We supply packing line builders, and they keep asking for a palletizing cell they can drop in at the end of a line. I want a six-axis collaborative arm with a vacuum gripper, working between two pallets. It has to be one unit, with its controls, screen and stop button. People walk up to swap pallets, so there's no fence, and contact has to stay within ISO/TS 15066.

The arm should carry 25 kg at the flange, gripper included, and move that at 1 m/s. Cartons start at 400 x 300 mm and go up to 18 kg. The pallets are 1,180 x 1,018 mm and 121 high, and stacks go to 1.4 m above the floor, right out to the far corner. Everything, pallets included, has to stand on 3.5 x 1.7 m of floor. Keep it under 350 kg without pallets. The builders give us one 120 V, 15 A socket (allow 1,500 W) and air at 6 bar, 150 l/min. If the air fails, a carton has to hang on for another 10 s so it can be set down. Carton dust gets everywhere, so seal the arm to IP67. The controls only need ordinary protection. The tool face is ISO 9409-1-50-4-M6, because builders fit their own grippers too, and the 14 inch screen has a VESA 100 back.

We'll make 120 cells a year. We're an arm and machine-frame shop: any mould has to be a plain two-part one, and two fitters with one hoist put the whole thing together. On site, a fitter should get at any joint's brake and electronics without taking the arm apart.

## Design

**The far corner sets the arm**

The hardest carton is a 400 x 300 one on a pallet's far corner. With the pallets' middles 963 mm either side of the arm and 44 mm ahead of it, its centre lies 1,391 mm from the turning axis. The gripper is 159 mm tall, and the flange sits 180 mm below the wrist's bend axis. For a carton top at 1.4 m, that axis must therefore be at 1,739 mm.

I choose 950 mm from shoulder to elbow and 750 mm from elbow to wrist, 1,700 mm in all. The tool axis runs 185 mm to one side, so the arm's own plane needs √(1,391² − 185²) = 1,379 mm.

- On the floor, the shoulder would be 370 mm up. The corner would need √(1,379² + 1,369²) = 1,943 mm, which is out of reach.
- On a lifting column it would work, but that adds a seventh drive and a moving stand beside people.
- On a fixed stand 590 mm high, the shoulder is at 960 mm. The corner needs √(1,379² + 779²) = 1,584 mm, which leaves 116 mm. This wins, and the stand's inside holds the controls.

**Torque, joint by joint**

With the gripper hanging down, the worst pose is the arm level. The load gives 25 × 9.81 × 1.7 = 417 N m at the shoulder. The links beyond it, about 67 kg centred near 0.86 m, add about 565, so J2 holds about 980 N m.

| Joint | Needs, N m | Motor × ratio | Rated / peak, N m |
|---|---|---|---|
| J2 (J1 has the same drive) | 980 | 12.5 × 160 | 1,500 / 2,390 |
| J3 | 275 | 5.1 × 120 | 470 / 800 |
| J4 | 50 | 1.4 × 100 | 112 / 330 |
| J5 | depends on the tool's lever | 1.25 × 100 | 87 / 200 |
| J6 | only to spin the carton | 0.5 × 100 | 40 / 105 |

J5 can hold 25 kg level only if its centre lies within 87 / 245 = 0.355 m of the axis. Palletizing keeps the gripper upright, but builders' own grippers must keep within that.

At 1 m/s and full stretch J2 gives 980 × 0.59 = 578 W. At about 70 % efficiency that is some 830 W. With 240 W for the 24 V supply and 72 W for the brakes it makes about 1,140 of the 1,500 W, before acceleration. The joints reach their full speeds only with the arm drawn in.

Every joint has a spring-applied brake. J2's holds 12 × 160 = 1,920 N m.

**Hollow joints, so nothing hangs outside**

Outside hoses would snag on cartons and on people. Planetary gearboxes with side motors are stout, but leave no straight way through. I use hollow strain wave reducers with frameless motors, and run cables and a 6 mm air tube down a lined steel tube in each shaft.

Each reducer's crossed roller bearing carries the next link. At J1 it also takes J2's torque as tilt. Rollers as in a 120 x 180 x 25 bearing, 100 kN static on a 150 mm pitch circle, bear 100 × 0.075 = 7.5 kN m, three times J2's peak. The size 58 reducer is ordered with them.

At J1 and J2 the hub screws are the tightest joint. Twelve M10 on a 108 mm circle, at 27 kN and a friction of 0.15, hold 12 × 27,000 × 0.15 × 0.054 = 2,620 N m against the 2,390 peak. That is under a tenth to spare on an assumed friction, so they must be of class 10.9: at 38 kN they hold 3,690.

**Feeling a touch**

Motor current could reveal a push, but the reducer's friction hides small ones. So a spoked steel torque sensor sits between each reducer and the next link. It is read on two channels. Each joint also has two encoder rings, one on the rotor and one on a tube that turns with the output. A safety module compares both channels, and cuts the drives if they differ.

Zero drift is the price. At J2, 15 µV/V may read as about 20 N m, or 12 N at the wrist. This is an estimate to be tested.

At 1 m/s a sense of touch isn't enough. Half the links' 67 kg plus the load, against a 40 kg chest, act as 23.8 kg. ISO/TS 15066 allows 280 N there, at 25 N/mm: 280 / √(23.8 × 25,000) = 0.36 m/s. A shin allows less: 260 N at 60 N/mm, with 32.9 kg acting, gives 260 / √(32.9 × 60,000) = 0.185 m/s. Two safety laser scanners slow the arm to that before anyone is in reach, and stop it where it could strike a head or trap someone against a stack, as a trapped leg can't give way. They stand at two opposite outer corners, because the stacks would hide people from scanners on the cabinet. Their leads run round the outside and the back, clear of the pallets' way in.

They look out 300 mm above the floor. Someone who walks at 1.6 m/s and reaches 1.08 m ahead, while the arm takes an estimated 0.5 s to slow down, must be seen 1.6 × 0.5 + 1.08 = 1.88 m off. Round the cell, the farthest such spot lies √(3.36² + 1.88²) = 3.85 m from the nearer scanner. They see 5.5 m, which leaves 1.65 m for the arm's reach over the line's end.

**Links, covers and seals**

The links are A356 sand castings over cores, with walls from 12 mm at the shoulder to 7 mm at the wrist. Die casting would need steel tools with moving cores. At the upper arm's waist, about 140 mm across, J2's peak gives only about 17 MPa, against some 60 MPa of fatigue strength. The sections cut open for covers are weaker, and have still to be worked out. Joint and cover faces are milled.

The covers are PC-ABS from two-part moulds, so each is shaped to draw straight off its seam. Brass sleeves stop every cover where its 1.5 mm foam gasket is squeezed to 1 mm. A lip seal closes each joint, and an O-ring closes the motor's side.

**The stand**

A welded stand would need its top milled after welding. I bolt 45 mm slotted aluminium profile instead: four 90 x 45 columns between a 12.7 mm steel floor plate and a 25.4 mm aluminium arm plate. J2's peak is hardest on them along a diagonal, where two columns stand 288 mm apart: 2,390 / 0.288 = 8.3 kN on one column with its two M12 screws. Eight M12 anchors hold the plate to the floor.

The panels are laser cut and bent steel sheet. Each side panel drops over three screw heads and lifts off for service. Six bent steel guides on the floor place the pallets, and a seventh stands ahead of the cabinet.

**Holding a carton when the air goes**

Six 82 mm cups span 352 x 238 mm, inside the smallest carton. One central vacuum pump would lose every cup through one uncovered cup. I give each cup its own ejector with a non-return valve. At 25 l/min each, six use the 150 l/min allowed.

At 0.5 bar of vacuum, counting only 70 mm of each cup, they pull 6 × 3,848 × 0.05 = 1,150 N against a carton's 177 N.

Carton leaks, so the ejectors must keep running. The valve latches, and a 7 l receiver feeds it. From 4.5 to 2 bar it gives 17.5 l of free air at about 1.5 l/s, or 12 s. A pressure switch at 4.5 bar tells the arm to set the carton down, and starts a sounder on the button box. With someone in reach the arm may be slowed to 0.185 m/s, and then covers only 12 × 0.185 = 2.2 m in that time. Whether that is enough from every point of its path is to be tested.

**Order of assembly and service**

Each drive is built on the bench. The links then go on from the base outward, and the harness is threaded and tied while each joint is open. It parts at couplers in the upper arm and the forearm. The hoist sets the finished arm on two dowels, and four M12 screws hold it. Screen, gripper, floor guides and scanners follow.

Brakes and encoder boards lie behind covers, except at J4. The elbow is kept free of a drive so that a driver reaches J4's hub screws, but the forearm has to come off to service that drive.

**Check against the brief**

The model below still lacks the battery supply and the cover at J4; it can't be released without them.

- 25 kg at the flange: met on static torque with the gripper upright. The gripper weighs about 3.6 kg, so an 18 kg carton makes 21.6 kg.
- 1 m/s on 120 V, 15 A and 1,500 W: met by estimate with nobody in reach, to be tested.
- 1.4 m stack at the far corner: met on reach, with 1,584 of 1,700 mm used. Leaning forward, the upper arm's middle would cross one full stack's near edge at about 1.37 m and strike the cartons there. Placing far cartons first, or leaning back with J1 half a turn round, has to be worked out, then tested.
- Floor: met, 3.39 x 1.61 m over guides and scanners, of 3.5 x 1.7.
- Mass: about 321 kg by estimate, which leaves 29 kg for the additions. Whether that is enough must be checked once the battery supply is sized.
- Air use: not shown. The ejectors take all 150 l/min and blow-off comes on top, so the mean over a cycle has to be worked out. Hanging on for 10 s: met by estimate, 12 s. Setting it down if air and mains fail together: missed, as nothing moves the arm, and the carton falls when the receiver is empty. A battery supply must keep the cell running until the carton is down; its size has to be worked out. The carton also falls if someone in reach keeps the arm stopped while the air fails, so the sounder sends people clear at 4.5 bar. Whether it is heard over the line is to be tested.
- One unit with controls, screen and stop button: met by cabinet and arm. The seven floor guides and the scanners are anchored beside it; the buyer must be asked whether they may be.
- ISO tool face and VESA 100: met, with seven M6 on a 50 mm circle, four of them at the standard's places, and four holes 100 x 100 mm apart.
- Two-part moulds: met for the plastic parts, as covers, lens and rings each draw one way. The links' sand moulds also need cores; the buyer must be asked whether they may. Two fitters and one hoist: to be tested on the first cell, with the hours it takes, as 120 a year isn't shown.
- IP67: to be tested. The cabinet is vented and isn't part of it; the controls' own cases have 4 mm slots, which keep fingers out.
- ISO/TS 15066: touch alone would miss it at 1 m/s; with the scanners, to be tested, down to whether they see legs close against a stack. The safety functions still need certifying. Contact pressure has a limit too: the gripper frame's corners, of 1 mm radius, must be padded or rounded, and the pressure measured.
- Service without taking the arm apart: missed. Brakes and encoder boards are within reach at five joints, but not at J4. The forearm needs a cover beside that drive, at the cost of a mould; its strength there has to be worked out. The small boards on the torque sensors are worse placed: J1's are reached from under the base, with the arm off its stand, and J6's with the tool flange off. Will the buyer accept that for these boards?

The other weak spot is the harness. At the ends of travel its leads twist by an estimated 380 to 850° a metre, more than jacketed robot cable is rated for. I use loose, greased cores in a braided sleeve, and their life is to be tested.

design.py (build123d, millimetres) builds the pieces and their assembly, and ends with product, the parts list, where each made piece names the folder of its shop programs. Its other words: bodies: what moves as one, the first standing still; joins: how the copies of a body hold; cables: drawn only; order: each copy with the way it comes from, and how far; show: about six seconds of the product at work; stands: false if it is held, hung or bolted down; mounted: what a wall, door or bench holds; yearly: how many are made in a year; spec: the ratings, loads, sizes and flows of such a product; tools: tool points with their payload; tolerances: datums, sizes and fits that matter, by piece. Part 1 of 5:

FILE: design.py
"""Palletizing cell: a six-axis collaborative arm with a vacuum gripper, on a cabinet between two pallets."""

import functools
import itertools
import math
from collections import defaultdict, namedtuple
from dataclasses import dataclass

from build123d import *


# ---------------------------------------------------------------- fasteners
PITCH = {3: 0.5, 4: 0.7, 5: 0.8, 6: 1, 8: 1.25, 10: 1.5, 12: 1.75, 16: 2}
CLEAR = {3: 3.4, 4: 4.5, 5: 5.5, 6: 6.6, 8: 9, 10: 11, 12: 13.5, 16: 17.5}
HEAD = {3: 5.5, 4: 7, 5: 8.5, 6: 10, 8: 13, 10: 16, 12: 18, 16: 24}  # ISO 4762
KEY = {3: 2.5, 4: 3, 5: 4, 6: 5, 8: 6, 10: 8, 12: 10, 16: 14}
COUNTERBORE = {4: 8, 5: 10, 6: 11, 8: 14.5, 12: 26}
WASHER = (13, 24, 2.5)  # ISO 7089 M12, 300 HV: it spreads 38 kN to 123 MPa on the aluminium
BUTTON = {3: (5.7, 1.65, 2), 4: (7.6, 2.2, 2.5), 5: (9.5, 2.75, 3), 6: (10.5, 3.3, 4), 8: (14, 4.4, 5)}  # ISO 7380: head, height, key
SUNK = {5: (11.2, 3), 12: (26.9, 8)}  # ISO 10642: head, key
SUNK_BELOW, CLINCH_HOLE, STUD = 0.3, 6.4, {3: 6, 4: 8, 5: 8}  # STUD: the length of a standoff's stud
LEAD_IN = 0.5

# ---------------------------------------------------------------- arm
J1_X, MOUNT_Z = -44, 590
SHOULDER_HEIGHT, UPPER_ARM, FOREARM, WRIST_OFFSET, FLANGE_REACH = 370, 950, 750, 185, 180
POSE = (-4.5, -13, 102, 0, 91, -1)
LINK_GAP = 1

# A link has X along it and Y along its side axis. A row is one cross-section:
# inner x, y; outer x, y; half width; shift of the widest line toward the outside.
UPPER_ARM_ROWS = (
    (118, 165, -118, 165, 118, 0), (118, 181, -119, 230, 118, 0), (120, 190, -120, 295, 118, 6), (124, 195, -104, 354, 118, 18),
    (130, 198, -60, 397, 117, 22), (139, 200, 0, 410, 114, 16), (156, 202, 70, 402, 106, 6), (200, 207, 170, 385, 93, 0),
    (300, 216, 300, 373, 79, 0), (430, 223, 430, 368, 71, 0), (560, 222, 560, 368, 70, 0), (690, 217, 690, 375, 76, 0),
    (780, 210, 810, 386, 85, 0), (822, 204, 890, 395, 90, 5), (840, 196, 950, 397, 93, 12), (848, 187, 997, 385, 93, 14),
    (853, 177, 1031, 351, 93, 12), (856, 163, 1043, 304, 93, 4), (857, 142, 1043, 210, 93, 0), (857, 113, 1043, 113, 93, 0))
ELBOW_ROWS = (
    (93, 112, -93, 112, 93, 0), (93, 103, -93, 60, 93, 0), (94, 98, -93, 0, 93, 6), (96, 95, -81, -47, 93, 16),
    (99, 92, -47, -81, 93, 16), (104, 90, 0, -93, 92, 6), (114, 88, 66, -91, 90, 0), (134, 85, 134, -85, 85, 0))
FOREARM_ROWS = (
    (183, 80, 183, -80, 80, 0), (300, 68, 300, -68, 68, 0), (440, 59, 440, -59, 59, 0), (560, 58, 570, -61, 59, 0),
    (630, 62, 670, -70, 67, 0), (663, 68, 750, -76, 74, 6), (675, 74, 788, -66, 75, 10), (683, 82, 816, -38, 73, 9),
    (687, 91, 825, 0, 69, 4), (689, 102, 818, 55, 64, 0), (689, 115, 811, 115, 61, 0))
WRIST_ROWS = (
    (61, 116, -61, 116, 61, 0), (61, 121, -65, 152, 63, 0), (62, 124, -70, 188, 67, 6), (64, 126, -61, 223, 70, 14),
    (67, 128, -35, 249, 70, 14), (72, 129, 0, 258, 67, 6), (84, 129, 52, 249, 60, 0), (106, 129, 106, 241, 56, 0))
ROWS = {"upper arm": UPPER_ARM_ROWS, "elbow": ELBOW_ROWS, "forearm": FOREARM_ROWS, "wrist": WRIST_ROWS}
WALL = {"shoulder": 12, "upper arm": 12, "elbow": 10, "forearm": 8, "wrist": 7}
SHOULDER_R, SHOULDER_FOOT, SHOULDER_EAVE, SHOULDER_CROWN, EAVE_ROUND = 119, -193, 84, 120, 25
BARREL_R, BARREL_END, BARREL_BLEND = 117, 164, 20

BASE_FOOT_D, BASE_FOOT_H, BASE_NECK_D, BASE_NECK_Z, BASE_H, BASE_ROOM_D = 282, 27, 226, 100, 135, 204
RIM_END_X, RIM_RELIEF = -125, 0.5  # the foot's rim is milled as far as the connector box, and set back under it
BASE_PCD, BASE_POCKET_D, BASE_BOLT = 254, 26, (12, 50)
BREATHER, BREATHER_SEAT_D, BREATHER_ANGLE, BREATHER_R, BREATHER_Z = (6, 8), 10, 245, 113, 76
BASE_PIN, BASE_PINS, BASE_PIN_DEPTH = (10, 30), [(0, -BASE_PCD / 2), (0, BASE_PCD / 2)], 12
BOX_REACH, BOX_W, BOX_H, BOX_Z = 162, 112, 112, 66  # connector box
BOX_WINDOW, BOX_WINDOW_Z, BOX_WINDOW_R, BOX_DEPTH, BOX_TUNNEL_H, BASE_GASKET_W = (68, 76), 64, 8, 44, 60, 4.5
BASE_EARTH_AT, BASE_EARTH_THREAD = (-140, BOX_W / 2, 60), 12
BOX_SCREW_PITCH, CONNECTOR_PLATE, CONNECTOR_T = 92, 104, 4.76
MAIN_SOCKET, MAIN_SOCKET_PITCH, MAIN_FLANGE = (65, 35), (83, 32), (93, 43, 4)  # rectangular connector, size 10B
MAIN_SOCKET_AT, SMALL_SOCKETS = -16, [(-22, 24), (0, 24), (22, 24)]
HOOD, HOOD_H, HOOD_ENTRY, HOOD_GLAND = (72, 43), 58, 41, 34
AIR_INLET = (-17, 22)  # its ends, from the plate's face

# A cover's seam is a plane: a point on it, the way it faces, and the screws in it.
Cover = namedtuple("Cover", "link at facing screws")
COVERS = {
    "Shoulder": Cover("shoulder", (2, -2), -45, ((-118, 70), (-17, 111), (90, 95), (149, 0))),
    "Lower arm end": Cover("upper arm", (0, 353), 110, ((56, 89), (-49, 76), (-98, 0), (113, 0))),
    "Upper arm end": Cover("upper arm", (UPPER_ARM, 284), 56, ((-96, 27), (-26, 83), (85, 78), (167, 0))),
    "Elbow": Cover("elbow", (-6, -5), 225, ((85, 49), (-43, 78), (-110, 0))),
    "Forearm": Cover("forearm", (FOREARM + 5, 9), -60, ((43, 47), (-51, 65), (-132, 0))),
    "Wrist": Cover("wrist", (-3, 191), 123, ((64, 0), (0, 61), (-62, 39)))}
COVER_WALL, COVER_BOSS_D, COVER_SEAT, COVER_POCKET_D = 3, 12, 4, 8
MOULD_DRAFT, RIM_SETBACK = math.tan(math.radians(1)), 0.4
BOSS_D, BOSS_DEPTH, BOSS_THREAD = 13, 15, 9.5
# The foam is squeezed by a third: sleeves or a recess set the gap. Cover screws take 1.2 N m, and bear on the sleeves.
GASKET_T, GASKET_GAP, COVER_SLEEVE, GATE_POST_D = 1.5, 1, (4.4, 6), 4
LENS_W, LENS_ENDS, LENS_LIP = 20, ((-72, 0), (56, 0)), 3
LIGHT_BOARD, LIGHT_BOARD_AT, LIGHT_BOARD_HOLES = (68, 48), (-8, 0, 110), [(0, -19), (0, 19)]
Ring = namedtuple("Ring", "length root_d belly_d tip_d")
RINGS = {"J1": Ring(41, 238, 236, 227), "J4": Ring(48, 160, 166, 170), "J6": Ring(21, 112, 112, 111)}

# Tool flange, to ISO 9409-1-50-4-M6.
FLANGE_BODY_D, FLANGE_DISC_D, FLANGE_SPIGOT_D, FLANGE_RECESS_D, FLANGE_PCD, FLANGE_PIN_D = 110, 102, 63, 31.5, 50, 6
FLANGE_STEP, FLANGE_PLATE, FLANGE_PASSAGE_D, TOOL_SOCKET_Z, TOOL_SOCKET_ANGLES = 6, 17, 8.8, 41, (45, 90)
TOOL_SOCKET_THREAD, FLANGED_SOCKET_HOLE, FLANGED_SOCKET_BARREL = (8, 1), 8.2, (7.8, 7)  # one socket is screwed in, the other pushed in
SOCKET_PLATE, SOCKET_PLATE_T, SOCKET_PLATE_PITCH, SOCKET_PLATE_THREAD = 22, 2, 16, 5
FLANGE_THREAD, PASSAGE_SEAL = 11, (16, 3, 0.8)  # seal: diameter, depth of its seat, squeeze
TOOL_LOOP_R, TOOL_COUPLER_ANGLE = 27, 165  # the loop lets the flange be held off while its lead is plugged in
G18, ROTARY_FITTING_H = (9.73, 0.907), 19  # air fitting, G1/8


# ---------------------------------------------------------------- drives, all
# Gears are of the high-torque series. Reducer cases, brakes and seals are slimmer than stock and the motors are wound for 280 V:
# they are made to the arm maker's order, and their sizes are estimates
# Size 58 has the rollers of a 120 x 180 x 25 crossed roller bearing (100 kN static): J2's peak tilts J1 with a third of what they bear.
@dataclass(frozen=True)
class Drive:
    """One size of joint drive. Z is its axis, toward the output; the reducer's flange seats on z = 0."""

    size: int
    ratio: int
    flange: tuple  # diameter, thickness, bolt circle, screws, thread, screw length
    body: int  # reducer body
    depth: int  # of the body behind the seat
    output: tuple  # diameter, height, bolt circle, screws, thread, screw length
    coupling: tuple  # input diameter, bolt circle, thread, screw length
    motor: tuple  # diameter, stack, stator bore, rotor bore, end winding
    case_screw: tuple  # thread, length
    bearing: tuple  # bore, outside
    bore: int  # of the hollow shaft
    guide: tuple  # cable guide: outside, wall, press seat
    tail_bearing: tuple  # on the cable guide: bore, outside, width
    bridge_post: tuple  # x, y of the tail bridge's posts opposite the socket
    brake: tuple  # diameter, length, screw length, N m
    ring: int  # encoder rings
    socket: tuple  # motor socket: width, height, pitch, amps
    sensor: tuple  # thickness, hub, inside of the rim, bolt circle, screws, thread, screw length
    spoke: tuple  # length, width of its pockets, cheek, web, corner radius
    torque: tuple  # N m: motor, joint rated, joint peak
    grams: tuple  # reducer, motor, brake

    mouth = property(lambda d: d.flange[0] + 2)
    front = property(lambda d: -(d.depth + 4 + d.motor[4]))
    back = property(lambda d: d.front - d.motor[1])
    wall = property(lambda d: d.back - d.motor[4] - 2)
    rear = property(lambda d: d.wall - REAR_WALL)
    brake_end = property(lambda d: d.rear - d.brake[1])
    standoffs = property(lambda d: STANDOFFS[d.ring])
    tracks = property(lambda d: [d.brake_end - standoff + RING_GAP for standoff in d.standoffs])
    bridge = property(lambda d: (d.brake_end - BRIDGE_STANDOFF[d.ring] - BRIDGE_T, d.brake_end - BRIDGE_STANDOFF[d.ring]))
    tail_shoulder = property(lambda d: d.bridge[1] + TAIL_BEARING_PROUD)
    tail_seat = property(lambda d: d.tail_bearing[0] + 0.01)
    end = property(lambda d: d.tracks[1])
    top = property(lambda d: d.output[1] + d.sensor[0])
    pilot = property(lambda d: d.bore + 12)
    guide_bore = property(lambda d: d.guide[0] - 2 * d.guide[1])
    web = property(lambda d: (d.output[1] - REGISTER - 0.5 - GUIDE_WEB, d.output[1] - REGISTER - 0.5))
    sensor_bore = property(lambda d: max(d.bore, 22))
    socket_y = property(lambda d: -max(d.ring / 2 + 7, d.brake[0] / 2 - 6))
    lead_hole = property(lambda d: (0, -(d.motor[0] + d.brake[0]) / 4 - 0.5))
    disc = property(lambda d: d.brake_circle / 2 - 3)
    board_edge = property(lambda d: RING_TRACK[d.ring] / 2 - TRACK_X)
    journal = property(lambda d: d.bearing[0] - 0.03)
    hub_seat = property(lambda d: d.bearing[0] - 1)
    flats = property(lambda d: d.bore + round(0.6 * (d.hub_seat - d.bore)))
    ring_seats = property(lambda d: (d.hub_seat, d.tail_seat + 0.02))
    tail = property(lambda d: d.tracks[0] + RING_LIP + 0.5)
    guide_tail = property(lambda d: d.end + 1)
    liner = property(lambda d: math.floor(2 * d.guide_bore) / 2)
    liner_ends = property(lambda d: (d.guide_tail + FLARE_SETBACK, d.web[1] - FLARE_SETBACK))
    spoke_tip = property(lambda d: d.sensor[1] / 2 + d.spoke[0])
    gauge_r = property(lambda d: (d.sensor[1] + d.spoke[0]) / 2)
    pocket_depth = property(lambda d: (d.sensor[0] - HUB_PROUD - d.spoke[3]) / 2)
    key_z = property(lambda d: (d.front + d.back) / 2)
    earth_thread = property(lambda d: min(d.case_screw[0], 4))
    o_ring = property(lambda d: (d.body - 3, 2))
    gear = property(lambda d: 1.25 * d.size)
    spline_flange = property(lambda d: ((d.body + d.output[0]) / 4, d.flange[1] / 2))  # inner radius, thickness
    hub_thread = property(lambda d: 2 * d.output[4] + 2)
    pin = property(lambda d: (6, 16) if d.size > 32 else (4, 10))
    long_pin = property(lambda d: (6, 22) if d.size > 32 else (4, 14))  # through the spline's flange into the bearing's
    pin_hole = property(lambda d: (d.pin[0] + PIN_PLAY, d.pin[1] / 2 + 0.5))
    tie_post = property(lambda d: (0, d.sensor_bore / 2 + 5))
    thin_hub = property(lambda d: d.sensor[0] < 16)
    hub_threads = property(lambda d: circle_of(2 * d.tie_post[1], 2, 90))
    flange_pin = property(lambda d: (d.flange[2] / 2, 0))
    hub_pin = property(lambda d: circle_of(*d.output[2:4], 180 / d.output[3])[0])
    rim_pin = property(lambda d: (d.sensor[3] / 2, 0))
    flange_holes = property(lambda d: circle_of(*d.flange[2:4], 15))
    hub_holes = property(lambda d: circle_of(*d.output[2:4]))
    rim_holes = property(lambda d: circle_of(*d.sensor[3:5], 180 / d.sensor[4]))
    shaft_holes = property(lambda d: circle_of(d.coupling[1], 4))
    case_circle = property(lambda d: (d.body + d.motor[0]) / 2)
    case_holes = property(lambda d: circle_of(d.case_circle, 4, 45))
    earth_holes = property(lambda d: [circle_of(d.case_circle, 1, angle)[0] for angle in EARTH_ANGLES])
    brake_circle = property(lambda d: min(d.brake[0] - 8, d.motor[0] - 11))
    brake_holes = property(lambda d: circle_of(d.brake_circle, 4, 45))
    board_holes = property(lambda d: [[(side * (d.board_edge + x), y) for x, y in ENCODER_HOLES] for side in (1, -1)])
    socket_holes = property(lambda d: [(x, d.socket_y) for x, _ in socket_ears(d.socket)])
    far_holes = property(lambda d: [(side * d.bridge_post[0], d.bridge_post[1]) for side in (-1, 1)])
    bridge_holes = property(lambda d: d.socket_holes + d.far_holes)


LARGE_SOCKET, SMALL_SOCKET = (25, 14, 5.7, 23), (19, 11, 4.2, 9)
DRIVES = {d.size: d for d in (
    Drive(58, 160, flange=(212, 16, 197, 12, 8, 30), body=180, depth=50, output=(152, 36, 108, 12, 10, 35), coupling=(80, 68, 5, 50),
          motor=(150, 35, 116, 98, 8), case_screw=(5, 80), bearing=(50, 65), bore=42, brake=(116, 26, 35, 12), ring=64, socket=LARGE_SOCKET,
          guide=(38.1, 2.4, 37.5), tail_bearing=(35, 44, 5), bridge_post=(25, 27),
          sensor=(22, 132, 174, 194, 12, 8, 30), spoke=(19, 12, 2.6, 1.4, 3.5), torque=(12.5, 1500, 2390), grams=(14600, 3100, 1900)),
    Drive(40, 120, flange=(160, 14, 148, 12, 6, 25), body=134, depth=40, output=(114, 30, 86, 8, 8, 30), coupling=(64, 54, 4, 40),
          motor=(115, 30, 87, 72, 7), case_screw=(4, 70), bearing=(40, 52), bore=34, brake=(100, 22, 30, 5), ring=64, socket=SMALL_SOCKET,
          guide=(31.75, 1.7, 31.2), tail_bearing=(30, 37, 4), bridge_post=(13, 44),
          sensor=(18, 101, 130, 146, 12, 6, 20), spoke=(13, 8, 1.4, 1.1, 2.6), torque=(5.1, 470, 800), grams=(5600, 1500, 1100)),
    Drive(32, 100, flange=(134, 11, 124, 12, 5, 20), body=110, depth=32, output=(94, 25, 72, 8, 6, 25), coupling=(52, 44, 4, 25),
          motor=(85, 13, 63, 51, 6), case_screw=(4, 50), bearing=(35, 47), bore=28, brake=(88, 18, 25, 1.5), ring=64, socket=SMALL_SOCKET,
          guide=(26.9, 2, 26.3), tail_bearing=(25, 32, 4), bridge_post=(13, 39),
          sensor=(14, 83, 108, 122, 8, 5, 16), spoke=(11, 6, 1.3, 0.5, 2.2), torque=(1.4, 112, 330), grams=(3200, 420, 550)),
    Drive(25, 100, flange=(103, 9, 95, 12, 4, 16), body=84, depth=28, output=(72, 21, 58, 8, 5, 20), coupling=(40, 33, 3, 25),
          motor=(70, 18, 51, 40, 5), case_screw=(3, 50), bearing=(25, 37), bore=20, brake=(70, 16, 25, 1.5), ring=34, socket=SMALL_SOCKET,
          guide=(19.05, 1.7, 18.5), tail_bearing=(17, 23, 4), bridge_post=(13, 29),
          sensor=(12, 67, 83, 94, 8, 4, 14), spoke=(8, 5.5, 1, 0.5, 1.8), torque=(1.25, 87, 200), grams=(1500, 340, 380)),
    Drive(20, 100, flange=(93, 8, 85, 8, 4, 16), body=74, depth=25, output=(64, 20, 54, 8, 4, 16), coupling=(39, 32.5, 3, 20),
          motor=(60, 10, 46, 38, 5), case_screw=(3, 50), bearing=(25, 37), bore=20, brake=(60, 15, 25, 0.6), ring=34, socket=SMALL_SOCKET,
          guide=(19.05, 1.7, 18.5), tail_bearing=(17, 23, 4), bridge_post=(13, 24),
          sensor=(10, 61, 75, 84, 8, 4, 30), spoke=(7, 5, 0.8, 0.5, 1.8), torque=(0.5, 40, 105), grams=(980, 170, 250)))}
REAR_WALL, BEARING_W, SPRING_H, INPUT_END, REGISTER, STATOR_RIM, GUIDE_WEB = 10, 7, 1, 6, 2.5, 2, 10
END_WALL, CUP_FACE, CASE_THREAD, PILOT_PLAY, PIN_PLAY = 3, 2.2, 16, 0.06, 0.2
LEAD_HOLE, SEAL_W, BOARD_T = (9, 13), 5, 1.6
# A spoke is an H: two cheeks take the tilt, and the thin web between them takes the torque in shear and carries the gauge.
# The bridges give 1.15 to 2 mV/V at a joint's peak torque, with the steel under 320 MPa.
SPOKES, HUB_PROUD, GAUGE = 8, 1, (5, 4, 0.6)
O_RING_Z, O_RING_GROOVE, PILOT_LEAD_IN = -4.5, 2.8, 1
STATOR_KEY, KEY_DEPTH, HUB_FLOAT = (4, 6), 1.5, 1
SOCKET_H, PLUG_H, SOCKET_EAR_T = 20, 34, 2
EARTH_ANGLES, EARTH_DEPTH, LUG_T, LUG_H = (240, 290), 6.5, 0.8, 8
# Two channels a joint: board A reads the ring on the rotor shaft, board B the ring on the cable guide, which turns with the output.
# Each ring is pushed against a 0.4 mm shim on its chip. Its screw bears on a thin wall: it takes only 0.1 N m over its running torque, and its thread lock secures it.
STANDOFFS, RING_H = {64: (10, 22), 34: (10, 28)}, (6.6, 5.6)  # channels A and B; the standoffs by the ring's size
RING_GAP, RING_LIP, RING_HUB, RING_SCREW, RING_SCREW_DOWN = 1.3, 1.6, 4.5, (3, 5), 2.4
# Ring B and a ball bearing share one ground seat on the guide's tail. A bridge on the brake holds the bearing, and finds its place on it.
BRIDGE_STANDOFF, BRIDGE_T, BRIDGE_ARM, BRIDGE_RIM, BRIDGE_LEAD_IN, TAIL_BEARING_PROUD = {64: 10, 34: 15}, 3.42, 7, 2.7, 0.3, 0.5
# A PTFE tube lines each guide. Its ends are flared, so that the lines meet no edge.
LINER_WALL, FLARE_R, FLARE_SETBACK = 0.5, 2, 0.4
RING_TRACK, TRACK_X = {64: 61.1, 34: 30.6}, 5.3  # the master track: its diameter at 1.5 mm a pole, and its place on the board
ENCODER_BOARD, ENCODER_HOLES, ENCODER_CORNER = (24, 40), [(13, -14), (13, 14)], 7
JOINT_BUS, LINK_BUS, GAUGE_IN, AUX_PLUG, LIGHT_PLUG = (19.5, -5), (19.5, 5), (12, -4.4), (12, 5), (-26, 14)
GAUGE_BOARD, GAUGE_OUT, BRIDGE_PLUG = (10, 26), (1, -0.9), (0, -9)
SEAL_OVERSIZE, LIP_UNDERSIZE, TIE_POST, TIE_Z, TIE = 0.3, 0.5, (4, 15), 7, (3.6, 1.2)
BOARD_POST, BOARD_TIE_Z, BOARD_TIE_GAUGE, BOARD_TIE_BUS = (3, 15), 12.5, (0.5, -4.4), (-1.9, -4)
# A P-clip on a brake's back grips the bundle: its middle, the post, and the clip's bore, width, band, screw distance and leg.
Clip = namedtuple("Clip", "at post d w t screw leg")
CLIPS = {"J2": Clip((0, 34), (5, 25), 23, 12, 1.4, 19, 25)}
# Each line keeps its lane round the air tube: diameter, distance from the middle, and angle from the link's z.
# J1 to J6 are the motor lines, F1 to F6 their feedback leads.
LEAD_D = 2.4
LANES = {"air": (6, 0, 0), "gauge A": (LEAD_D, 4.2, 6), "gauge B": (LEAD_D, 4.2, 174), "tool": (3, 4.5, 44), "bus": (LEAD_D, 4.2, 134),
         "J6": (4.5, 5.25, 90), "J5": (4.5, 5.25, 215), "J4": (4.5, 5.25, 325), "J3": (6, 6, 270), "J2": (7, 11.2, 237), "J1": (7, 11.2, 303),
         "F6": (LEAD_D, 6.3, 22), "F5": (LEAD_D, 6.6, 359), "F4": (LEAD_D, 8.2, 343), "F3": (LEAD_D, 8.8, 327), "F2": (LEAD_D, 10.6, 337), "F1": (LEAD_D, 9.1, 358)}
BUNDLE_SHIFT = {"J5": (-0.8, -1.2), "J6": (-0.3, -0.3)}  # centres a lopsided bundle in its liner
# The leads run on so far behind a drive before they turn back to their ties: this loop shares the joint's twist.
SERVICE_LOOP = {"J1": 17, "J2": 60, "J3": 80, "J4": 150, "J5": 42, "J6": 58}
BOND_D = 2
J6_TIE_R, J6_TIE_ANGLES = 5.6, {"gauge A": 318, "tool": 287, "gauge B": 222}
# The harness parts behind two covers: link, x, y, the lines that have a coupler beside the air tube's union, those that only pass, and the foam pad that holds them.
# Every length has an end that passes its liners: a coupler's half, a board's plug or, at J1 and J2, the motor's plug. The thick lines are threaded first.
Parting = namedtuple("Parting", "link x y lines passing pad")
PARTINGS = [Parting("upper arm", 780, 296, ("J4", "J5", "J6", "F4", "F5", "F6", "tool"), ("J3", "F3", "bus"), 152),
            Parting("forearm", 608, -2, ("J6", "F6", "tool"), ("J5", "F5", "bus"), 114)]
COUPLER, LEAD_COUPLER, AIR_UNION = (12, 60), (7.5, 4.5, 18), (11, 34)
PARTING_SPREAD, PAD_T, PAD_GRIP, LEAD_GRIP_D, LEAD_WAY_D = 4.2, 10, 1.5, 4, 7.5


def seat_plane(x, y, way):
    return Plane((x, y, 0), x_dir=(0, 0, 1), z_dir=way)


# carrier: the link that holds the motor; follower: the link on the torque sensor; seat, seen: the drive's frame in each;
# sink: how far the carrier's rim stands past the seat; spigot: diameter and shoulder of its turned-down end.
Joint = namedtuple("Joint", "drive carrier follower seat seen sink spigot skin zero reach speed")
JOINTS = {
    "J1": Joint(DRIVES[58], "shoulder", "base", seat_plane(-208, 0, (-1, 0, 0)), Plane((0, 0, SHOULDER_HEIGHT - 208), (-1, 0, 0), (0, 0, -1)), 26, (222, -15), (238, 226), 0, 180, 80),
    "J2": Joint(DRIVES[58], "shoulder", "upper arm", seat_plane(0, 177, (0, 1, 0)), seat_plane(0, 177, (0, 1, 0)), -13, (212, -13), (234, 236), 0, 180, 80),
    "J3": Joint(DRIVES[40], "upper arm", "elbow", seat_plane(UPPER_ARM, 133, (0, -1, 0)), seat_plane(0, 133, (0, -1, 0)), 20, None, (186, 186), 90, 270, 120),
    "J4": Joint(DRIVES[32], "forearm", "elbow", seat_plane(151, 0, (-1, 0, 0)), seat_plane(151, 0, (-1, 0, 0)), 16, (152, -32), (160, 170), 0, 190, 180),
    "J5": Joint(DRIVES[25], "forearm", "wrist", seat_plane(FOREARM, 102, (0, 1, 0)), seat_plane(0, 102, (0, 1, 0)), 13, None, (122, 122), 0, 180, 180),
    "J6": Joint(DRIVES[20], "wrist", "flange", seat_plane(115, WRIST_OFFSET, (1, 0, 0)), Plane.XY, 12, (105, -9), (112, 110), 0, 225, 180)}
SENSOR_FIRST = ("J1", "J4")  # on its way from the base, the bundle enters these drives by the torque sensor
TURNED_ROUND = ("J2", "J3", "J5")  # these motors stand half a turn round, so that socket and earth leads lie away from the tie post
FLANGE_FACE = FLANGE_REACH - JOINTS["J6"].seat.origin.X

# ---------------------------------------------------------------- gripper; z points down from the tool flange
ADAPTER_D, ADAPTER_H, ADAPTER_SPIGOT, PIN_DEPTH = 80, 20, 5, 9
FRAME, FRAME_T, FRAME_ROUND = (315, 180), 19.05, 8
FRAME_WINDOWS = [((side * 90, 0), (66, 134)) for side in (-1, 1)] + [((0, side * 55), (90, 22)) for side in (-1, 1)]
CUPS = [(x, y) for y in (78, -78) for x in (-135, 0, 135)]
END_CAP, END_CAP_PEG, FRAME_CORNER = (21, 19, 3), (5, 8), 1
TOOL_SCREW_SINK, VALVE_SCREWS, HOSE_GUIDE_SCREWS = 8.5, [(-36, 0), (36, 0)], [(-60, -79), (-35, -79)]
EJECTOR_H, BELLOWS_D, BELLOWS_H, LIP_D, LIP_H = 58, 70, 50, 82, 12
EJECTOR_STEM, HOSE_GUIDE_T = (10, 16), 9.53
G14 = (13.16, 1.337)  # cup thread G1/4
CHECK_VALVE_Z, VACUUM_PORT, VACUUM_SWITCH_L, BLOW_OFF_X = 39, (0, -16, 49), 20, 9
THROTTLE_D, THROTTLE_AT = 1, (-5, 48)  # leads the blow-off air in between check valve and cup
VALVE, PORT_O_RING, PORT_SEAT = (56, 22, 52), (10, 1.5), (13, 1.15)

# ---------------------------------------------------------------- cabinet
CABINET_X, CABINET, CORNER_R = 85, (1150, 456), 60
FLOOR_PLATE, FLOOR_T, PANEL_T, TOP_T, PLATE_T = (1190, 540), 12.7, 1.9, 3.04, 4.76
ARM_PLATE, ARM_PLATE_T, ARM_PLATE_CORNER, CENTRING_T, CENTRING_PITCH = 300, 25.4, 24, 19.05, 256
ARM_PLATE_SINK, CENTRING_SINK = 15, 9
CENTRING_PLAY, CENTRING_GAP = 1.25, BOX_W + 24  # round the base's milled rim, as the dowels place it, and for its connector box
FRAME_TOP = MOUNT_Z - ARM_PLATE_T
FRAME_H = FRAME_TOP - FLOOR_T
PROFILE, CORE_D = 45, 10.2  # slotted profile
T_SLOT = [(5, 0), (5, -4), (10, -4), (10, -8), (5, -13)]
COLUMNS = [(sx * 2 * PROFILE, sy * 2.5 * PROFILE) for sx in (-1, 1) for sy in (-1, 1)]  # about J1
COLUMN_SCREWS = [(x + side * PROFILE / 2, y) for x, y in COLUMNS for side in (-1, 1)]
RAIL_L, RAIL_Y, RAIL_Z = 1134, 1.5 * PROFILE, FRAME_TOP - PROFILE / 2
POST_X = [CABINET_X + side * (RAIL_L - PROFILE) / 2 for side in (-1, 1)]
POST_JOINT_Z, POST_TOP, SPLICE_H, SPLICE_PITCH = 630, 985, 120, 70
BRACE, BRACE_Z, BRACE_PITCH = (6 * PROFILE, 480), 270, (5 * PROFILE, 430)
ANCHORS = [(CABINET_X + x, side * 249) for x in (-560, -175, 175, 560) for side in (-1, 1)]
PANEL_LIP, PANEL_R, PANEL_SEAM, END_STRAIGHT, LIP_SCREW = 25, 1.9, 0.5, 8, 15
SIDE_PANEL_L = CABINET[0] - 2 * (CORNER_R + END_STRAIGHT + PANEL_SEAM)
SIDE_SCREWS, END_SCREWS, END_TAB, PEG_HOLE = (-460, 0, 460), (-130, 130), 60, 11.5
CABLE_WAY_X, CABLE_WAY, RAIL_WASHER = 385, (60, 87), (9, 28, 3)
HAND_HOLD, HAND_HOLD_AT = (94, 36), (326, 530)
EDGE_BREAK = 0.3  # on the cut edges that a hand meets; it is cut but not drawn
CHEVRON_PITCH, CHEVRON_ARM, VENT_W, VENT_SLOPE, VENT_PITCH, VENT_L, VENT_BRIDGE = 92, 20, 10, -15, 47, 205, 14
HATCH, HATCH_AT, HATCH_ROUND, HATCH_GRIP = (450, 350), (360, 25), 50, ((364, 143), (88, 40))
TOP_SCREWS, HATCH_SCREWS = (-400, 118), (200, 520)
CABLE_SLOT = ((J1_X - 208, 0), (30, 80))
TOP_OPENINGS = [((J1_X + 32, -178), (156, 58)), ((-85, 195), (100, 36)), CABLE_SLOT, *[((J1_X + 164, side * 90), (12, 16)) for side in (-1, 1)]]
# Bought controls on the floor plate: place, size, grams
Unit = namedtuple("Unit", "x size grams sold_as")
CONTROLS = {
    "Arm controller": Unit(335, (410, 370, 280), 20000, "robot controller 100-240 V 3 kW, fused 15 A, six servo amplifiers with a serial encoder input each, braking resistor, brake outputs, fused tool port, safe torque off"),
    "Cell computer": Unit(-230, (60, 200, 150), 1800, "fanless cell computer 24 V 30 W"),
    "Safety module": Unit(-310, (45, 120, 110), 350, "two-channel safety controller 24 V 5 W, PL d category 3, with two RS-485 ports, for limits on force, speed and position"),
    "Power supply": Unit(-390, (60, 160, 130), 900, "enclosed power supply 100-240 V to 24 V 240 W, fused, with covered terminals")}
CORD_GRIP_AT, CORD_GRIP_H, CORD_GRIP_SCREWS = (470, 212), 16, [(-15, 0), (15, 0)]
RING_TERMINAL_HOLE = 6.4  # hole in the ring
RING_TERMINAL_B = 12  # ring's outer diameter
RING_TERMINAL_T = 0.8  # ring thickness
RING_TERMINAL_F = 11  # from the stud's axis to the sleeve
RING_TERMINAL_H = 10.5  # sleeve length
RING_TERMINAL_BARREL = 4.0  # barrel's outer diameter; its bore is BARREL - 2 T
RING_TERMINAL_BARRELL = 4.8  # barrel length
RING_TERMINAL_SLEEVE = 4.9  # sleeve diameter before crimping
AIR_UNIT_Z, AIR_SCREWS = 500, [(side * 1.5 * PROFILE, -95) for side in (-1, 1)]
PRESSURE_PORT, PRESSURE_SWITCH_L = (-14, 22, 45), 45
G38, AIR_PORTS, AIR_FITTING_H = (16.66, 1.337), {8: ((-32, 45, 45), (-1, 0, 0)), 10: ((104, 45, 45), (1, 0, 0))}, 16  # G3/8 ports, by their hoses
# The air receiver stands between the columns, with its inlet above its outlet
RECEIVER_D, RECEIVER_H, RECEIVER_WALL, RECEIVER_KNUCKLE, RECEIVER_SKIRT, RECEIVER_PORTS = 176, 360, 2.5, 45, 25, (290, 240)
RECEIVER_FOOT, RECEIVER_PITCH, RECEIVER_BOSS, NON_RETURN_L = (224, 150, 3), (204, 100), (26, 12), 36
SCREEN, SCREEN_T, SCREEN_WINDOW, SCREEN_TILT, STOP_Y, VESA = (360, 215), 28, (326, 183), 30, 128, 100
BEZEL_SCREWS = [(sx * 171, sy * 99) for sx in (-1, 1) for sy in (-1, 1)]
BRACKET_Z, BRACKET_BENDS, BRACKET_SCREEN = 850, (34, 137), 213
BUTTON_BOX, BUTTON_BOX_Z, STOP_DEPTH = (90, 55, 50), 802, 42

# ---------------------------------------------------------------- pallets and floor guides
PALLET, PALLET_Y, DECK_T, WIDE_BOARD, NARROW_BOARD = (1180, 1018), 963, 16, 140, 89
STRINGER, NOTCH, NOTCH_X, NOTCH_R = (38, 89), (196, 35), 349, 20
DECK_PITCH = NARROW_BOARD + (PALLET[0] - 2 * WIDE_BOARD - 5 * NARROW_BOARD) / 6
BOTTOM_PITCH = 206
GUIDE_STRAIGHT, GUIDE_FLARE, GUIDE_ANGLE, GUIDE_H, GUIDE_FOOT, GUIDE_R = 390, 90, 30, 72, (470, 62), 5
GUIDE_HOLES, GUIDE_THREADS, GUIDE_HOLE_Y, GUIDE_ANCHORS, GUIDE_ANCHOR_Y = (-64, 0, 64), (-128, 128), 40, (-110, 110), 38
PALLET_SENSOR = (0.5, 45)  # its tip lies behind the face that pallets strike
SCANNERS = [(740, -1640), (-740, 1640)]  # at opposite outer corners, clear of the pallets' way in
# The face that a pallet meets: x, y, and the way that the guide's back looks.
GUIDES = [(x, side * y, side * way) for side in (-1, 1) for x, y, way in ((-407, 436, -90), (-20, 1476, 90), (-600, PALLET_Y, 180))] + [(812, 10, 180)]


# ================================================================ modelling helpers
def circle_of(d, count, start=0):
    return [(d / 2 * math.cos(a), d / 2 * math.sin(a)) for k in range(count) for a in [math.radians(start + 360 * k / count)]]


def corners_of(w, h):
    return [(sx * w / 2, sy * h / 2) for sx, sy in ((-1, -1), (1, -1), (1, 1), (-1, 1))]


def chamfered(points):
    """An outline of (r, z) points; a third number breaks that corner."""
    out = []
    for before, (r, z, *size), after in zip(points[-1:] + points, points, points[1:] + points[:1]):
        out += [(r + (p[0] - r) * f, z + (p[1] - z) * f) for p in (before, after) for f in [size[0] / math.dist(p[:2], (r, z))]] if size else [(r, z)]
    return out


def half_section(points):
    return Face(Wire.make_polygon([(r, 0, z) for r, z in chamfered(points)]))


def ring_section(inside, outside, z0, z1):
    return half_section([(inside / 2, z0), (outside / 2, z0), (outside / 2, z1), (inside / 2, z1)])


def rod(d, z0, z1, at=(0, 0)):
    return Solid.make_cylinder(d / 2, abs(z1 - z0), Plane((*at, min(z0, z1))))


def drilled(d, z0, z1, at):
    """A blind hole from z0 to z1, with the drill's point."""
    return Pos(*at) * Solid.revolve(half_section([(0, z0), (d / 2, z0), (d / 2, z1), (0, z1 + math.copysign(0.3 * d, z1 - z0))]), 360, Axis.Z)


def block(w, h, z0, z1, at=(0, 0), r=0):
    face = Face.make_rect(w, h, Plane((*at, z0)))
    return Solid.extrude(face.fillet_2d(r, face.vertices()) if r else face, (0, 0, z1 - z0))


def oval(a, b, w, z0, z1, draft=0):
    """A slot from a to b, w wide at z0; with draft it widens toward z1."""
    ends = []
    for z in (z0, z1):
        with BuildSketch(Plane.XY.offset(z)) as slot:
            SlotCenterPoint(((a[0] + b[0]) / 2, (a[1] + b[1]) / 2), b, w + 2 * draft * (z - z0))
        ends.append(slot.sketch.face())
    return Solid.make_loft([f.outer_wire() for f in ends], ruled=True) if draft else Solid.extrude(ends[0], (0, 0, z1 - z0))


def cones(points, d, z0, z1):
    """Moulded pins or holes, d across at z0 and wider toward z1."""
    return [Solid.make_cone(d / 2, d / 2 + abs(z1 - z0) * MOULD_DRAFT, abs(z1 - z0), Plane((*p, z0), (1, 1, 0), (0, 0, z1 - z0))) for p in points]


def hexagon(flats, z0, z1):
    return Solid.extrude(Face(Wire.make_polygon([(*p, z0) for p in circle_of(flats / math.cos(math.pi / 6), 6)])), (0, 0, z1 - z0))


def cut(*tools):
    add(list(tools), mode=Mode.SUBTRACT)


def holes(points, d, z0, z1, plane=Plane.XY):
    return [plane.location * rod(d, z0, z1, p) for p in points]


def sunk_holes(points, m, t, plane):
    """Countersunk holes down from the plane."""
    r, hole = SUNK[m][0] / 2 + SUNK_BELOW * (t > m), CLEAR[m] / 2
    tool = Solid.revolve(half_section([(0, 0), (r, 0), (hole, hole - r), (hole, -t), (0, -t)]), 360, Axis.Z)
    return [plane.location * Pos(*p) * tool for p in points]


def blind_threads(points, m, depth, plane):
    """Tapped holes down from the plane, each with the tap drill's run-out."""
    core, end = (m - PITCH[m]) / 2, depth + 2 * PITCH[m]
    tool = Solid.revolve(half_section([(0, 1), (m / 2, 1), (m / 2, -depth), (core, -depth), (core, -end), (0, -end - 0.6 * core)]), 360, Axis.Z)
    return [plane.location * Pos(*p) * tool for p in points]


# A bend folds what lies left of the line from start to end; a positive angle folds it up.
Bend = namedtuple("Bend", "start end angle radius")
Sheet = namedtuple("Sheet", "blank t bends", defaults=[()])


def k_factor(radius, t):
    return 0.38 if radius <= t else 0.43 if radius <= 3 * t else 0.5


def allowance(angle, radius, t):
    return math.radians(abs(angle)) * (radius + k_factor(radius, t) * t)


def bend_frame(bend, t):
    """The plane at the start of the bend zone, the axis that the metal curls about, and the move of the flange."""
    width, along = allowance(bend.angle, bend.radius, t), (Vector(bend.end) - Vector(bend.start)).normalized()
    across = Vector(0, 0, 1).cross(along)
    plane = Plane(Vector(bend.start) - across * width / 2, along, (0, 0, 1))
    axis = Axis(plane.origin + Vector(0, 0, t + bend.radius if bend.angle > 0 else -bend.radius), along)
    return plane, axis, Pos(axis.position) * Location((0, 0, 0), along, bend.angle) * Pos(-axis.position - across * width)


def folded(sheet):
    """The blank at its thickness, with its bends made from the outermost inward."""
    blank, t, bends = sheet
    zones = [(b, math.dist(b.start, b.end), allowance(b.angle, b.radius, t), *bend_frame(b, t)) for b in bends]
    flat = Solid.extrude(blank.face(), (0, 0, t))
    if not bends:
        return flat
    flats = flat.cut(*[plane.location * block(length + 0.2, width, -1, t + 1, (length / 2, width / 2)) for _, length, width, plane, _, _ in zones]).solids()
    parts = [(s.center(), s) for s in flats]
    for bend, length, width, plane, axis, move in zones:
        beyond = lambda p: 0 < plane.to_local_coords(p).X < length and plane.to_local_coords(p).Y > 0
        parts = [(p, move * s if beyond(p) else s) for p, s in parts]
        edge = Face(Wire.make_polygon([plane.from_local_coords(p) for p in ((0, 0, 0), (length, 0, 0), (length, 0, t), (0, 0, t))]))
        parts.append((edge.center(), Solid.revolve(edge, abs(bend.angle), axis if bend.angle > 0 else -axis)))
    with BuildPart() as piece:
        add([s for _, s in parts])
    return piece.part


# ================================================================ the arm's skin
def section(xi, yi, xo, yo, half, bulge):
    """Points on the upper half of one cross-section."""
    inner, outer = Vector(xi, yi), Vector(xo, yo)
    mid, out = (inner + outer) / 2, (outer - inner) / 2
    return [mid + out * math.cos(t) + out.normalized() * bulge * math.sin(t) ** 2 + Vector(0, 0, half * math.sin(t)) for t in (math.pi * k / 36 for k in range(37))]


def inset(rows, wall):
    """The rows of the room behind a wall."""
    out = []
    for k, row in enumerate(rows):
        before, after, moved = rows[max(k - 1, 0)], rows[min(k + 1, len(rows) - 1)], []
        for i, j in ((0, 2), (2, 0)):
            inward = (Vector(row[j:j + 2]) - Vector(row[i:i + 2])).normalized()
            normal = Vector(before[i + 1] - after[i + 1], after[i] - before[i]).normalized() if 0 < k < len(rows) - 1 else inward
            point = Vector(row[i:i + 2]) + normal * math.copysign(wall, normal.dot(inward))
            moved += [point.X, point.Y]
        out.append((*moved, row[4] - wall, row[5]))
    return out


def faired(rows):
    """Close rows on fair curves through the given ones."""
    steps = [math.dist(a[:2], b[:2]) + math.dist(a[2:4], b[2:4]) for a, b in zip(rows, rows[1:])]
    rates = [[(v - u) / h for u, v in zip(a, b)] for a, b, h in zip(rows, rows[1:], steps)]
    slopes = [rates[0], *([2 * p * q / (p + q) if p * q > 0 else 0 for p, q in zip(a, b)] for a, b in zip(rates, rates[1:])), rates[-1]]
    between = [[(a + b) / 2 + h * (p - q) / 8 for a, b, p, q in zip(rows[k], rows[k + 1], slopes[k], slopes[k + 1])] for k, h in enumerate(steps)]
    rows = [row for pair in zip(rows, between) for row in pair] + [rows[-1]]
    for _ in range(2):
        rows = [rows[0], *([u + (v - u) * f for u, v in zip(a, b)] for a, b in zip(rows, rows[1:]) for f in (0.25, 0.75)), rows[-1]]
    return rows


@functools.cache
def turret(wall):
    """The shoulder's upright barrel with its domed top."""
    eave, r = SHOULDER_EAVE - 0.55 * wall, SHOULDER_R - wall
    with BuildPart() as body:
        with BuildSketch():
            with BuildLine():
                Polyline((eave, r), (SHOULDER_FOOT, r), (SHOULDER_FOOT, 0), (SHOULDER_CROWN - wall, 0))
                TangentArc((SHOULDER_CROWN - wall, 0), (eave, r), tangent=(0, 1))
            make_face()
            fillet(vertices().sort_by_distance((eave, r))[0], EAVE_ROUND - wall)
        revolve(axis=Axis.X)
    return body.part.rotate(Axis.X, 180)


@functools.cache
def skin(link, wall=0):
    """A link's outer body, or with a wall the room inside it."""
    if link != "shoulder":
        half = Face.make_surface_from_array_of_points([section(*row) for row in faired(inset(ROWS[link], wall))], tol=0.03, min_deg=3)
        rims = [e for e in half.edges() if (e @ 0.5).Z > 1]
        return Solid(Shell([half, half.mirror(Plane.XY), *(Face(Wire([e, e.mirror(Plane.XY)])) for e in rims)]))
    body = turret(wall) + seat_plane(0, 0, (0, 1, 0)).location * rod(2 * (BARREL_R - wall), 0, BARREL_END)
    return body.fillet(BARREL_BLEND + wall, body.edges().filter_by(GeomType.BSPLINE)).solid()


# A machined joint face. Z points out of the casting; the tapped land lies below z = 0, the rim at z = rise.
# A reducer's screws stand outside the seals, so their threads are blind; a sensor's go through.
Seat = namedtuple("Seat", "name plane rise mouth bore land points m thread spigot skin pin pin_hole")


def seats(link):
    out = []
    for name, j in JOINTS.items():
        d = j.drive
        if j.carrier == link:
            m = d.flange[4]
            land = WALL[link] - j.spigot[1] if j.spigot and j.spigot[1] > -20 else 3.5 * m
            thread = d.flange[5] - d.flange[1] + 2 * PITCH[m]
            out.append(Seat(name, j.seat, max(j.sink, 0), d.mouth, d.body, land, d.flange_holes, m, thread, j.spigot, j.skin[0], d.flange_pin, d.pin_hole))
        if j.follower == link:
            plane = Plane(j.seen.from_local_coords((0, 0, d.top)), j.seen.x_dir, -j.seen.z_dir)
            m, rise = d.sensor[5], d.top - j.sink - LINK_GAP
            land = max(2 * m, rim_screw_seat(d) + d.sensor[6] - d.top + 0.5)
            out.append(Seat(name, plane, rise, d.mouth, d.sensor[2], land, d.rim_holes, m, None, None, j.skin[1], d.rim_pin, d.pin_hole))
    return out


def covers_of(link):
    return [c for c in COVERS.values() if c.link == link]


def seam(cover):
    a = math.radians(cover.facing)
    return Plane((*cover.at, 0), (-math.sin(a), math.cos(a), 0), (math.cos(a), math.sin(a), 0))


def cover_screws(cover):
    return [(u, side * v) for u, v in cover.screws for side in ((1, -1) if v else (1,))]


def bosses(cover, d, z0, z1, draft=0):
    """Screw bosses in the seam's frame, each with a web out to the wall."""
    return [oval((u, v), (1.4 * u, 1.5 * v), d, z0, z1, draft) for u, v in cover_screws(cover)]


def over_seam(cover, z=0):
    return seam(cover).location * block(400, 300, z, 170)


@functools.cache
def cored_room(link):
    """The hollow of a casting, which ends at the lands of its joint faces."""
    wall, room = WALL[link], skin(link, WALL[link])
    for s in seats(link):
        neck = s.spigot and s.spigot[1] - wall < -s.land
        floor = s.spigot[1] - wall if neck else -s.land
        overrun = 34 if (link, s.name) == ("elbow", "J3") else 14 if s.rise < 30 else 4  # in the elbow the two lands run together
        room -= s.plane.location * rod(s.skin + overrun, floor, s.rise + 5)
        if neck:
            room += s.plane.location * rod(s.spigot[0] - 2 * wall - 2, floor - 1, -s.land)
    return room


def seat_cuts(s):
    mouth = [(s.mouth / 2 + LEAD_IN + 1, s.rise + 1), (s.mouth / 2, s.rise - LEAD_IN), (s.mouth / 2, 0), (s.bore / 2, 0, PILOT_LEAD_IN) if s.thread else (s.bore / 2, 0)]
    steps = mouth if s.rise else [(s.bore / 2 + PILOT_LEAD_IN + 1, 1), (s.bore / 2, -PILOT_LEAD_IN)]
    bore = Solid.revolve(half_section([(0, s.rise + 1), *steps, (s.bore / 2, -s.land - 0.5), (0, -s.land - 0.5)]), 360, Axis.Z)
    threads = blind_threads(s.points, s.m, s.thread, s.plane) if s.thread else holes(s.points, s.m, 0.5, -s.land - 0.5, s.plane)
    return [s.plane.location * bore, *threads, s.plane.location * drilled(s.pin_hole[0], 0.5, -s.pin_hole[1], s.pin)]


def cast_link(link):
    outside = skin(link)
    room = cored_room(link).cut(*[seam(c).location * b for c in covers_of(link) for b in bosses(c, BOSS_D, -BOSS_DEPTH, 3)])
    with BuildPart() as casting:
        add(outside)
        for s in seats(link):
            if s.spigot:
                add(s.plane.location * rod(s.spigot[0], s.spigot[1] - 1, s.rise))
        cut(*[over_seam(c) for c in covers_of(link)])
        cut(room)
        cut(*[tool for s in seats(link) for tool in seat_cuts(s)])
        cut(*[tool for c in covers_of(link) for tool in blind_threads(cover_screws(c), 4, BOSS_THREAD, seam(c))])
    return casting.part


def make_shoulder():
    return cast_link("shoulder")


def make_upper_arm():
    return cast_link("upper arm")


def make_elbow():
    return cast_link("elbow")


def make_forearm():
    return cast_link("forearm")


def make_wrist():
    return cast_link("wrist")


def rim_of(body):
    return body.faces().filter_by(Plane.XY).sort_by(Axis.Z)[0]


def dome(name, wall, z):
    """The skin beyond a seam, in the seam's frame. The shoulder's eave fades out toward the seam, so that it draws."""
    c = COVERS[name]
    body = seam(c).location.inverse() * (skin(c.link, wall) & over_seam(c, z))
    if name != "Shoulder":
        return body
    rim = rim_of(body).outer_wire()
    points = [(rim @ (k / 96)).project_to_plane(Plane.XY) for k in range(96)]
    ring = lambda h: Wire([Edge.make_spline([p - p.normalized() * (RIM_SETBACK + h * MOULD_DRAFT) + Vector(0, 0, h) for p in points], periodic=True, parameters=range(97))])
    return body & Solid.make_loft([ring(-2), ring(150)], ruled=True)


@functools.cache
def cover_outside(name):
    return dome(name, 0, GASKET_GAP).cut(*cones(cover_screws(COVERS[name]), COVER_POCKET_D, COVER_SEAT, 150))


LIGHT_POSTS, LIGHT_POST_END = [(LIGHT_BOARD_AT[0] + x, y) for x, y in LIGHT_BOARD_HOLES], LIGHT_BOARD_AT[2] + BOARD_T

def gate_rib(name):
    """A rib runs inward from one boss to the post that takes the mould's gate, clear of gasket and casting."""
    u, v = min(cover_screws(COVERS[name]), key=lambda p: abs(p[0]))
    return (u, v), (u, v - math.copysign(10, v))


@functools.cache
def cover_room(name):
    posts = cones(LIGHT_POSTS, 5.8, LIGHT_POST_END, 150) if name == "Shoulder" else []
    web = COVER_WALL if name == "Lower arm end" else COVER_BOSS_D
    if web < COVER_BOSS_D:
        posts = cones(cover_screws(COVERS[name]), COVER_BOSS_D, -1, 145)
    rib = oval(*gate_rib(name), 2, GASKET_GAP + 1, 140, MOULD_DRAFT), *cones(gate_rib(name)[1:], GATE_POST_D, 0, 142)
    return dome(name, COVER_WALL, -0.5).cut(*bosses(COVERS[name], web, -1, 145, MOULD_DRAFT), *posts, *rib)


def lens_slot(more):
    return oval(*LENS_ENDS, LENS_W + more, 60, 150, -MOULD_DRAFT)


def cover_openings(name):
    screw_holes = holes(cover_screws(COVERS[name]), COVER_SLEEVE[1] - 0.08, 0, COVER_SEAT)
    if name != "Shoulder":
        return screw_holes
    return [*screw_holes, lens_slot(0), *cones(LIGHT_POSTS, 1.9, LIGHT_POST_END + 18, LIGHT_POST_END - 1)]


def gate_post(name):
    return cones(gate_rib(name)[1:], GATE_POST_D, 0, GASKET_GAP)


@functools.cache
def make_cover(name):
    """A cover in its seam's frame, with sunk screws."""
    outside, room, openings = cover_outside(name), cover_room(name), cover_openings(name)
    with BuildPart() as cover:
        add(outside)
        cut(room)
        add(gate_post(name))
        cut(*openings)
    return cover.part


def make_cover_sleeve():
    return plain_ring(*COVER_SLEEVE, 0, COVER_SEAT)


def gasket_sheet(name):
    if name not in COVERS:
        with BuildSketch() as blank:
            for more, mode in ((2 * BASE_GASKET_W - 0.4, Mode.ADD), (0.4, Mode.SUBTRACT)):
                if name == "Foot":
                    Circle((BASE_ROOM_D + more) / 2, mode=mode)
                else:
                    RectangleRounded(BOX_WINDOW[0] + more, BOX_WINDOW[1] + more, BOX_WINDOW_R + more / 2, mode=mode)
        return Sheet(blank.sketch, GASKET_T)
    rim = make_cover(name).faces().filter_by(Plane.XY).sort_by(SortBy.AREA)[-1]
    return Sheet((Pos(0, 0, -GASKET_GAP) * rim).cut(*holes(cover_screws(COVERS[name]), COVER_SLEEVE[1] + 0.2, -1, 1)), GASKET_T)


def make_gasket(name):
    with BuildPart() as gasket:
        extrude(gasket_sheet(name).blank, GASKET_T, dir=(0, 0, 1))
    return gasket.part


def lens_skins():
    """The cover's outside, and the two faces of the lip that is bonded behind it all round."""
    return [seam(COVERS["Shoulder"]).location.inverse() * turret(wall) for wall in (0, COVER_WALL + 0.1, COVER_WALL + 2)]


def make_status_lens():
    outside, behind, inside = lens_skins()
    with BuildPart() as lens:
        add([outside & lens_slot(-0.4), behind & lens_slot(2 * LENS_LIP)])
        cut(inside)
    return lens.part


def ring_profile(joint):
    ring, bore = RINGS[joint], JOINTS[joint].spigot[0] + 0.3
    return [(bore / 2, 0, LEAD_IN), (ring.root_d / 2, 0), (ring.belly_d / 2, ring.length / 2), (ring.tip_d / 2, ring.length), (bore / 2, ring.length)]


def make_ring(joint):
    with BuildPart() as band:
        revolve(half_section(ring_profile(joint)))
    return band.part


BOX_FACE = Plane((-BOX_REACH, 0, BOX_Z), (0, -1, 0), (-1, 0, 0))
BASE_EARTH = Plane(BASE_EARTH_AT, (-1, 0, 0), (0, 1, 0))
BREATHER_FACE = Plane(Rot(0, 0, BREATHER_ANGLE) * Pos(BREATHER_R, 0, BREATHER_Z) * Plane.YZ.location)


@functools.cache
def base_body():
    """The flared foot with its connector box, whose top and bottom have draft."""
    with BuildPart() as body:
        with BuildSketch(Plane.XZ):
            with BuildLine():
                neck, toe = (BASE_NECK_D / 2, BASE_NECK_Z), (BASE_FOOT_D / 2 - 3, BASE_FOOT_H)
                Polyline(neck, (neck[0], BASE_H), (0, BASE_H), (0, 0), (BASE_FOOT_D / 2, 0), (BASE_FOOT_D / 2, BASE_FOOT_H - 2), toe)
                TangentArc(neck, toe, tangent=(0, -1))
            make_face()
        revolve()
        cut(block(40, BASE_FOOT_D, 0, BASE_FOOT_H, (RIM_END_X - 20, 0)) - rod(BASE_FOOT_D - 2 * RIM_RELIEF, 0, BASE_FOOT_H))
        with BuildSketch(BOX_FACE) as box:
            w, h = BOX_W / 2, BOX_H / 2
            Polygon((-w, -h), (0, -h - 2), (w, -h), (w, h), (0, h + 2), (-w, h), align=None)
            fillet(box.vertices().filter_by(lambda v: abs(v.X) > 1), 8)
        extrude(amount=-BOX_REACH / 2)
    return body.part


@functools.cache
def base_room():
    """The room under the joint face, and the tunnel that leads from it into the connector box."""
    (s,), (w, h), middle = seats("base"), BOX_WINDOW, BOX_WINDOW_Z - BOX_Z
    box = block(w, h, -BOX_DEPTH, 10, (0, middle), BOX_WINDOW_R) + block(w, BOX_TUNNEL_H, -BOX_REACH / 2, -BOX_DEPTH, (0, middle - (h - BOX_TUNNEL_H) / 2), BOX_WINDOW_R)
    return rod(BASE_ROOM_D, -10, s.plane.origin.Z - s.land) + BOX_FACE.location * box


def make_base():
    body, room, bolts = base_body(), base_room(), circle_of(BASE_PCD, 4, 45)
    with BuildPart() as base:
        add(body)
        cut(room)
        cut(*seat_cuts(*seats("base")))
        cut(*holes(bolts, BASE_POCKET_D, BASE_FOOT_H, BASE_H))
        cut(*holes(bolts, CLEAR[BASE_BOLT[0]], -1, BASE_FOOT_H + 1), *[drilled(BASE_PIN[0] + PIN_PLAY, -1, BASE_PIN_DEPTH + 1, p) for p in BASE_PINS])
        cut(*blind_threads(corners_of(BOX_SCREW_PITCH, BOX_SCREW_PITCH), 4, BOSS_THREAD, BOX_FACE))
        recess = block(*(v + 2 * BASE_GASKET_W for v in BOX_WINDOW), -GASKET_GAP, 1, (0, BOX_WINDOW_Z - BOX_Z), BOX_WINDOW_R + BASE_GASKET_W)
        cut(rod(BASE_ROOM_D + 2 * BASE_GASKET_W, -1, GASKET_GAP), BOX_FACE.location * recess)  # gasket seats
        cut(*blind_threads([(0, 0)], 6, BASE_EARTH_THREAD, BASE_EARTH), *holes([(0, 0)], BREATHER[0], 5, -15, BREATHER_FACE), BREATHER_FACE.location * rod(BREATHER_SEAT_D, 0, 8))
    return base.part


def make_breather():
    with BuildPart() as plug:
        add([rod(BREATHER[0], -BREATHER[1], 0), rod(BREATHER_SEAT_D - 1, 0, 2)])
        cut(hexagon(3, -1, 2), rod(3, -BREATHER[1], -2))
    return plug.part


def connector_plate_sheet():
    with BuildSketch() as blank:
        RectangleRounded(CONNECTOR_PLATE, CONNECTOR_PLATE, 6)
        with Locations(corners_of(BOX_SCREW_PITCH, BOX_SCREW_PITCH)):
            Circle(CLEAR[4] / 2, mode=Mode.SUBTRACT)
        with Locations((0, MAIN_SOCKET_AT)):
            RectangleRounded(*MAIN_SOCKET, 2, mode=Mode.SUBTRACT)
    return Sheet(blank.sketch, CONNECTOR_T)


MAIN_SOCKET_SCREWS = [(x, y + MAIN_SOCKET_AT) for x, y in corners_of(*MAIN_SOCKET_PITCH)]


def make_connector_plate():
    with BuildPart() as plate:
        add(folded(connector_plate_sheet()))
        cut(*holes(SMALL_SOCKETS, 12, -1, 5), *holes(MAIN_SOCKET_SCREWS, 4, -1, 5))
    return plate.part


def tool_flange_profile():
    j, face = JOINTS["J6"], FLANGE_FACE
    d, rim, disc, body = j.drive, j.sink + LINK_GAP, face - FLANGE_STEP, face - 2 * FLANGE_STEP
    return [(d.mouth / 2, rim, LEAD_IN), (FLANGE_BODY_D / 2, rim, 0.5), (FLANGE_BODY_D / 2, body, 2), (FLANGE_DISC_D / 2, body), (FLANGE_DISC_D / 2, disc, 1.5),
            (FLANGE_SPIGOT_D / 2, disc), (FLANGE_SPIGOT_D / 2, face, LEAD_IN), (FLANGE_RECESS_D / 2, face, LEAD_IN), (FLANGE_RECESS_D / 2, disc),
            (FLANGE_PASSAGE_D / 2, disc), (FLANGE_PASSAGE_D / 2, face - FLANGE_PLATE), (d.sensor[2] / 2, face - FLANGE_PLATE), (d.sensor[2] / 2, d.top), (d.mouth / 2, d.top)]


def tool_socket_plane(angle):
    way = Vector(1, 0, 0).rotate(Axis.Z, angle)
    return Plane(way * FLANGE_BODY_D / 2 + Vector(0, 0, TOOL_SOCKET_Z), (0, 0, 1), way)


PIN_HOLE, *FLANGE_THREADS = circle_of(FLANGE_PCD, 8)
TOOL_SCREWS = FLANGE_THREADS[::2]
SOCKET_FLAT, SOCKET_PLATE_SCREWS = tool_socket_plane(TOOL_SOCKET_ANGLES[1]).offset(-SOCKET_PLATE_T), corners_of(SOCKET_PLATE_PITCH, SOCKET_PLATE_PITCH)
SOCKET_FLAT_END = TOOL_SOCKET_Z - SOCKET_PLATE / 2 - 1
